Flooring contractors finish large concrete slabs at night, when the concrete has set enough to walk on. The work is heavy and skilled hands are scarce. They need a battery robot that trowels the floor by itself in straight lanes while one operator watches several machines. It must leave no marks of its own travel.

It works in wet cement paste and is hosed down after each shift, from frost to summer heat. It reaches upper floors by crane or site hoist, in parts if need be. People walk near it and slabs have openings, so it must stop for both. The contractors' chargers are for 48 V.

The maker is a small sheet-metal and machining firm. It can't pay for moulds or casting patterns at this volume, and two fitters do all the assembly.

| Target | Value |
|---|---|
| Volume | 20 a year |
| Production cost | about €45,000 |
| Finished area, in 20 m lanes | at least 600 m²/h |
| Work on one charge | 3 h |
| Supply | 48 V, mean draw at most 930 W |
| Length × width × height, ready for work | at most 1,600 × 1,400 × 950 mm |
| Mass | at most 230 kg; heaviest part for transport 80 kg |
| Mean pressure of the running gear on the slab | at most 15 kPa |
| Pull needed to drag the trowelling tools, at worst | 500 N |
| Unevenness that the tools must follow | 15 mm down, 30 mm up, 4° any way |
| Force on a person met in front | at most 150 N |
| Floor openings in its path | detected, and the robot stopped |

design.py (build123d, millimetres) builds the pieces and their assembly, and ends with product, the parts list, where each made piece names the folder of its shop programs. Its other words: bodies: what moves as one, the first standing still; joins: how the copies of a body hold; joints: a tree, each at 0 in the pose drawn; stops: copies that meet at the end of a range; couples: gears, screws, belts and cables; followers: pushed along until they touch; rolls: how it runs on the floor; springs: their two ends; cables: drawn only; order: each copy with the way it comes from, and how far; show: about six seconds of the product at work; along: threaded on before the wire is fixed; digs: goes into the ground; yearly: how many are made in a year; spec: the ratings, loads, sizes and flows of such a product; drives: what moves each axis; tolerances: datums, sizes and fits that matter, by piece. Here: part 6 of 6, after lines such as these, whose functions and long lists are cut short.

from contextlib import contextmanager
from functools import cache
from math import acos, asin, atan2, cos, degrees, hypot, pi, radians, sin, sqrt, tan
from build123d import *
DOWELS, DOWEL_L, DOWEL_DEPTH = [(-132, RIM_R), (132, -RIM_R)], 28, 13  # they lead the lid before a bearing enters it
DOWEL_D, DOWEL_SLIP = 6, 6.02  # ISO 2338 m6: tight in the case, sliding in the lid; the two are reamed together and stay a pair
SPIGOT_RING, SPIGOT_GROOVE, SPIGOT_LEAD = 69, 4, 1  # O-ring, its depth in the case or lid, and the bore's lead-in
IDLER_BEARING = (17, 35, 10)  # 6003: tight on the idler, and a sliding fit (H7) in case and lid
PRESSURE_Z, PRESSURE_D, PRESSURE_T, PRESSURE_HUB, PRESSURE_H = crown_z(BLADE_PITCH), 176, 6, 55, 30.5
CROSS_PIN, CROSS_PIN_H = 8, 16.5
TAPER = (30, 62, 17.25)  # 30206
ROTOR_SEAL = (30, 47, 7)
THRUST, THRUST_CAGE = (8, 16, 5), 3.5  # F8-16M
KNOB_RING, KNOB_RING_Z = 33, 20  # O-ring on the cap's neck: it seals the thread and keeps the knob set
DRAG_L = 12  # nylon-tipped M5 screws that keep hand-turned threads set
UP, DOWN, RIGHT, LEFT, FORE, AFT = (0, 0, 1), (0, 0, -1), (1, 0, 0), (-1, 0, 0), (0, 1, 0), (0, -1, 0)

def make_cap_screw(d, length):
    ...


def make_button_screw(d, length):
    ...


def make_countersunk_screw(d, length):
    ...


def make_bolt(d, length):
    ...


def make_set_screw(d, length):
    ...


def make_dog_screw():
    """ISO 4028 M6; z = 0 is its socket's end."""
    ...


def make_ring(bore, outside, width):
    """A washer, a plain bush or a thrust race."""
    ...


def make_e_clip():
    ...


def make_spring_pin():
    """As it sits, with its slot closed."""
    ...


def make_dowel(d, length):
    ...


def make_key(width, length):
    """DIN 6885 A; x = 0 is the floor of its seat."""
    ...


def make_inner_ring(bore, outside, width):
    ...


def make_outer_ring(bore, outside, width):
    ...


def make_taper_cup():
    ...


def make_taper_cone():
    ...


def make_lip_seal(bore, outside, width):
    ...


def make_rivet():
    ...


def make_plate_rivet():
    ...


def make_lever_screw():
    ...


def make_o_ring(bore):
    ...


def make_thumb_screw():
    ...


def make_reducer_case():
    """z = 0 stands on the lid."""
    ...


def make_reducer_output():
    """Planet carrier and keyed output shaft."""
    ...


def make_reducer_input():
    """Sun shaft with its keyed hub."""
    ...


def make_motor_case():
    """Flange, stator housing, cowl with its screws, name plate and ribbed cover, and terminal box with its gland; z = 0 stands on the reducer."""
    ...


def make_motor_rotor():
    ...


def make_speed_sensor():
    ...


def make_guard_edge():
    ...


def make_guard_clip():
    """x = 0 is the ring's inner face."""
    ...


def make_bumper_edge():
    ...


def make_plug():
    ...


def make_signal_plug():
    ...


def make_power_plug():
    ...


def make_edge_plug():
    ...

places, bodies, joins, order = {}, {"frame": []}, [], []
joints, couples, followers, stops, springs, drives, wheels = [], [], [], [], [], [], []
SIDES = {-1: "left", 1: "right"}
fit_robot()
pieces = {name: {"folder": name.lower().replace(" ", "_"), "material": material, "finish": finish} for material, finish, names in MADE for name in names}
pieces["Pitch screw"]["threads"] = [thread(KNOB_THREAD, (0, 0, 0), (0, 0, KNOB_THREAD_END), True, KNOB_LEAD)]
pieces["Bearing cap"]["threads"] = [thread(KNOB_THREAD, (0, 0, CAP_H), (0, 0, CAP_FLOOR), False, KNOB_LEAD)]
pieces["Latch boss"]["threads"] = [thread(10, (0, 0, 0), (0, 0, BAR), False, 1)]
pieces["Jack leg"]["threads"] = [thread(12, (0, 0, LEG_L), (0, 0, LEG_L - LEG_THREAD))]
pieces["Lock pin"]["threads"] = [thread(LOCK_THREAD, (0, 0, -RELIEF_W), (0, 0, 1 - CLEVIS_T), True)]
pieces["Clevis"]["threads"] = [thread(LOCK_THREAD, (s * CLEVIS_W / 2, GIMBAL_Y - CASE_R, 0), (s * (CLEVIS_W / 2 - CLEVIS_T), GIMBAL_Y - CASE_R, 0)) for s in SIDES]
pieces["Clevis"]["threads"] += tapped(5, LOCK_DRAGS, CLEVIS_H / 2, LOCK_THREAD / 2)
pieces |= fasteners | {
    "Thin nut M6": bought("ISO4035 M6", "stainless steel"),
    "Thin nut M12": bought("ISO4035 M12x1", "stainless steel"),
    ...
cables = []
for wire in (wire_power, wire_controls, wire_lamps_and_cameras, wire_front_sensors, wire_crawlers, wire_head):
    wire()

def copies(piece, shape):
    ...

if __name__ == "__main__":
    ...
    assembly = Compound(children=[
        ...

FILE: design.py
        *copies("Bumper edge", make_bumper_edge()),  # Bumper edge
        *copies("Thumb screw", make_thumb_screw()),  # Thumb screw
        *copies("Dowel 6x28", make_dowel(DOWEL_D, DOWEL_L)),  # Dowel 6x28
        *copies("Dowel 8x55", make_dowel(CROSS_PIN, PRESSURE_HUB)),  # Dowel 8x55
        *copies("Taper bearing inner", make_taper_cone()),  # Taper bearing inner
        *copies("Taper bearing outer", make_taper_cup()),  # Taper bearing outer
        *copies("Rotor seal", make_lip_seal(*ROTOR_SEAL)),  # Rotor seal
        *copies("Spigot O-ring", make_o_ring(SPIGOT_RING)),  # Spigot O-ring
        *copies("Knob O-ring", make_o_ring(KNOB_RING)),  # Knob O-ring
        *copies("Sleeve O-ring", make_o_ring(TAPER[0])),  # Sleeve O-ring
        *copies("Key 8x22", make_key(8, 22)),  # Key 8x22
        *copies("Bearing 6003 inner", make_inner_ring(*IDLER_BEARING)),  # Bearing 6003 inner
        *copies("Bearing 6003 outer", make_outer_ring(*IDLER_BEARING)),  # Bearing 6003 outer
        *copies("Reducer case", make_reducer_case()),  # Reducer case
        *copies("Reducer output", make_reducer_output()),  # Reducer output
        *copies("Reducer input", make_reducer_input()),  # Reducer input
        *copies("E-clip", make_e_clip()),  # E-clip
        *copies("Thrust cage", make_ring(THRUST[0] + 0.2, THRUST[1], THRUST_CAGE)),  # Thrust cage
        *copies("Thrust washer", make_ring(*THRUST[:2], THRUST[2] - THRUST_CAGE)),  # Thrust washer
        *copies("Drag screw", make_set_screw(5, DRAG_L)),  # Drag screw
        *copies("Speed sensor", make_speed_sensor()),  # Speed sensor
        *copies("Motor case", make_motor_case()),  # Motor case
        *copies("Motor rotor", make_motor_rotor()),  # Motor rotor
        *copies("Guard edge", make_guard_edge()),  # Guard edge
        *copies("Guard clip", make_guard_clip()),  # Guard clip
        *copies("Spring pin", make_spring_pin()),  # Spring pin
        *copies("Lever screw", make_lever_screw()),  # Lever screw
        *copies("Blade rivet", make_rivet()),  # Blade rivet
        *copies("Plate rivet", make_plate_rivet()),  # Plate rivet
        *copies("Plug", make_plug()),  # Plug
        *copies("Signal plug", make_signal_plug()),  # Signal plug
        *copies("Power plug", make_power_plug()),  # Power plug
        *copies("Edge plug", make_edge_plug()),  # Edge plug
        *copies("Bolt M8x30", make_bolt(8, 30)),  # Bolt M8x30
        *copies("Bolt M8x60", make_bolt(8, 60)),  # Bolt M8x60
        *copies("Bolt M10x40", make_bolt(10, 40)),  # Bolt M10x40
        *copies("Button screw M3x6", make_button_screw(3, 6)),  # Button screw M3x6
        *copies("Button screw M3x8", make_button_screw(3, 8)),  # Button screw M3x8
        *copies("Button screw M4x8", make_button_screw(4, 8)),  # Button screw M4x8
        *copies("Button screw M4x10", make_button_screw(4, 10)),  # Button screw M4x10
        *copies("Button screw M4x12", make_button_screw(4, 12)),  # Button screw M4x12
        *copies("Button screw M4x20", make_button_screw(4, 20)),  # Button screw M4x20
        *copies("Button screw M4x40", make_button_screw(4, 40)),  # Button screw M4x40
        *copies("Button screw M5x8", make_button_screw(5, 8)),  # Button screw M5x8
        *copies("Button screw M5x10", make_button_screw(5, 10)),  # Button screw M5x10
        *copies("Button screw M5x12", make_button_screw(5, 12)),  # Button screw M5x12
        *copies("Button screw M5x16", make_button_screw(5, 16)),  # Button screw M5x16
        *copies("Button screw M6x10", make_button_screw(6, 10)),  # Button screw M6x10
        *copies("Button screw M6x16", make_button_screw(6, 16)),  # Button screw M6x16
        *copies("Button screw M6x25", make_button_screw(6, 25)),  # Button screw M6x25
        *copies("Button screw M6x30", make_button_screw(6, 30)),  # Button screw M6x30
        *copies("Button screw M6x70", make_button_screw(6, 70)),  # Button screw M6x70
        *copies("Button screw M8x16", make_button_screw(8, 16)),  # Button screw M8x16
        *copies("Button screw M8x20", make_button_screw(8, 20)),  # Button screw M8x20
        *copies("Button screw M10x20", make_button_screw(10, 20)),  # Button screw M10x20
        *copies("Cap screw M5x25", make_cap_screw(5, 25)),  # Cap screw M5x25
        *copies("Cap screw M5x50", make_cap_screw(5, 50)),  # Cap screw M5x50
        *copies("Cap screw M6x16", make_cap_screw(6, 16)),  # Cap screw M6x16
        *copies("Cap screw M6x20", make_cap_screw(6, 20)),  # Cap screw M6x20
        *copies("Cap screw M6x30", make_cap_screw(6, 30)),  # Cap screw M6x30
        *copies("Cap screw M8x16", make_cap_screw(8, 16)),  # Cap screw M8x16
        *copies("Cap screw M8x20", make_cap_screw(8, 20)),  # Cap screw M8x20
        *copies("Cap screw M8x35", make_cap_screw(8, 35)),  # Cap screw M8x35
        *copies("Cap screw M8x90", make_cap_screw(8, 90)),  # Cap screw M8x90
        *copies("Countersunk screw M6x20", make_countersunk_screw(6, 20)),  # Countersunk screw M6x20
        *copies("Dog screw M6x16", make_dog_screw()),  # Dog screw M6x16
        *copies("Set screw M5x8", make_set_screw(5, 8)),  # Set screw M5x8
        *copies("Set screw M6x16", make_set_screw(6, 16)),  # Set screw M6x16
        *copies("Set screw M6x40", make_set_screw(6, 40)),  # Set screw M6x40
    ])


def every(*names):
    return [f"{name}-{k + 1}" for name in names for k in range(len(places[name]))]


product = {
    "name": "Concrete floor trowelling robot",
    "yearly": 20,
    "pieces": pieces,
    "bodies": bodies,
    "joins": joins,
    "joints": joints,
    "stops": stops,
    "couples": couples,
    "followers": followers,
    "springs": springs,
    "drives": drives,
    "rolls": {"along": list(FORE), "wheels": wheels},
    "digs": every("Blade", "Blade bar", "Blade rivet"),  # the blades ride in the slab's top paste; more pitch lifts the head and digs no deeper
    "cables": cables,
    "order": order,
    "tolerances": {"together": [["Gear case", "Case lid"]]},  # the dowel holes, with the lid screwed on and the rotor bores held in line by two arbors
    "show": [
        {"move": {"left pitch": 300, "right pitch": 300, "float": 2}, "seconds": 0.8},
        {"light": True, "move": {"right rotor": 360}, "seconds": 0.8},
        {"move": {"right rotor": 1560, "roll": 375}, "seconds": 1.5, "steady": True},
        {"move": {"right rotor": 2360, "roll": 625, "float": 24, "lean": 2, "head": -1.5}, "seconds": 1, "steady": True},
        {"move": {"right rotor": 3160, "roll": 875, "float": 2, "lean": 0, "head": 0}, "seconds": 1, "steady": True},
        {"move": {"right rotor": 3960, "roll": 775}, "seconds": 1},
    ],
    "spec": {"size": [1250, 1430, 810], "grams": 200000, "volts": 48, "watts": 930, "run_hours": 3,
             "loads": [{"joint": f"{side} rotor", "newton_metres": 32} for side in SIDES.values()] + [{"joint": f"{side} track", "newton_metres": 50} for side in SIDES.values()]
             + [{"on": "Clevis-1", "newtons": 500, "way": list(AFT)}]},
}
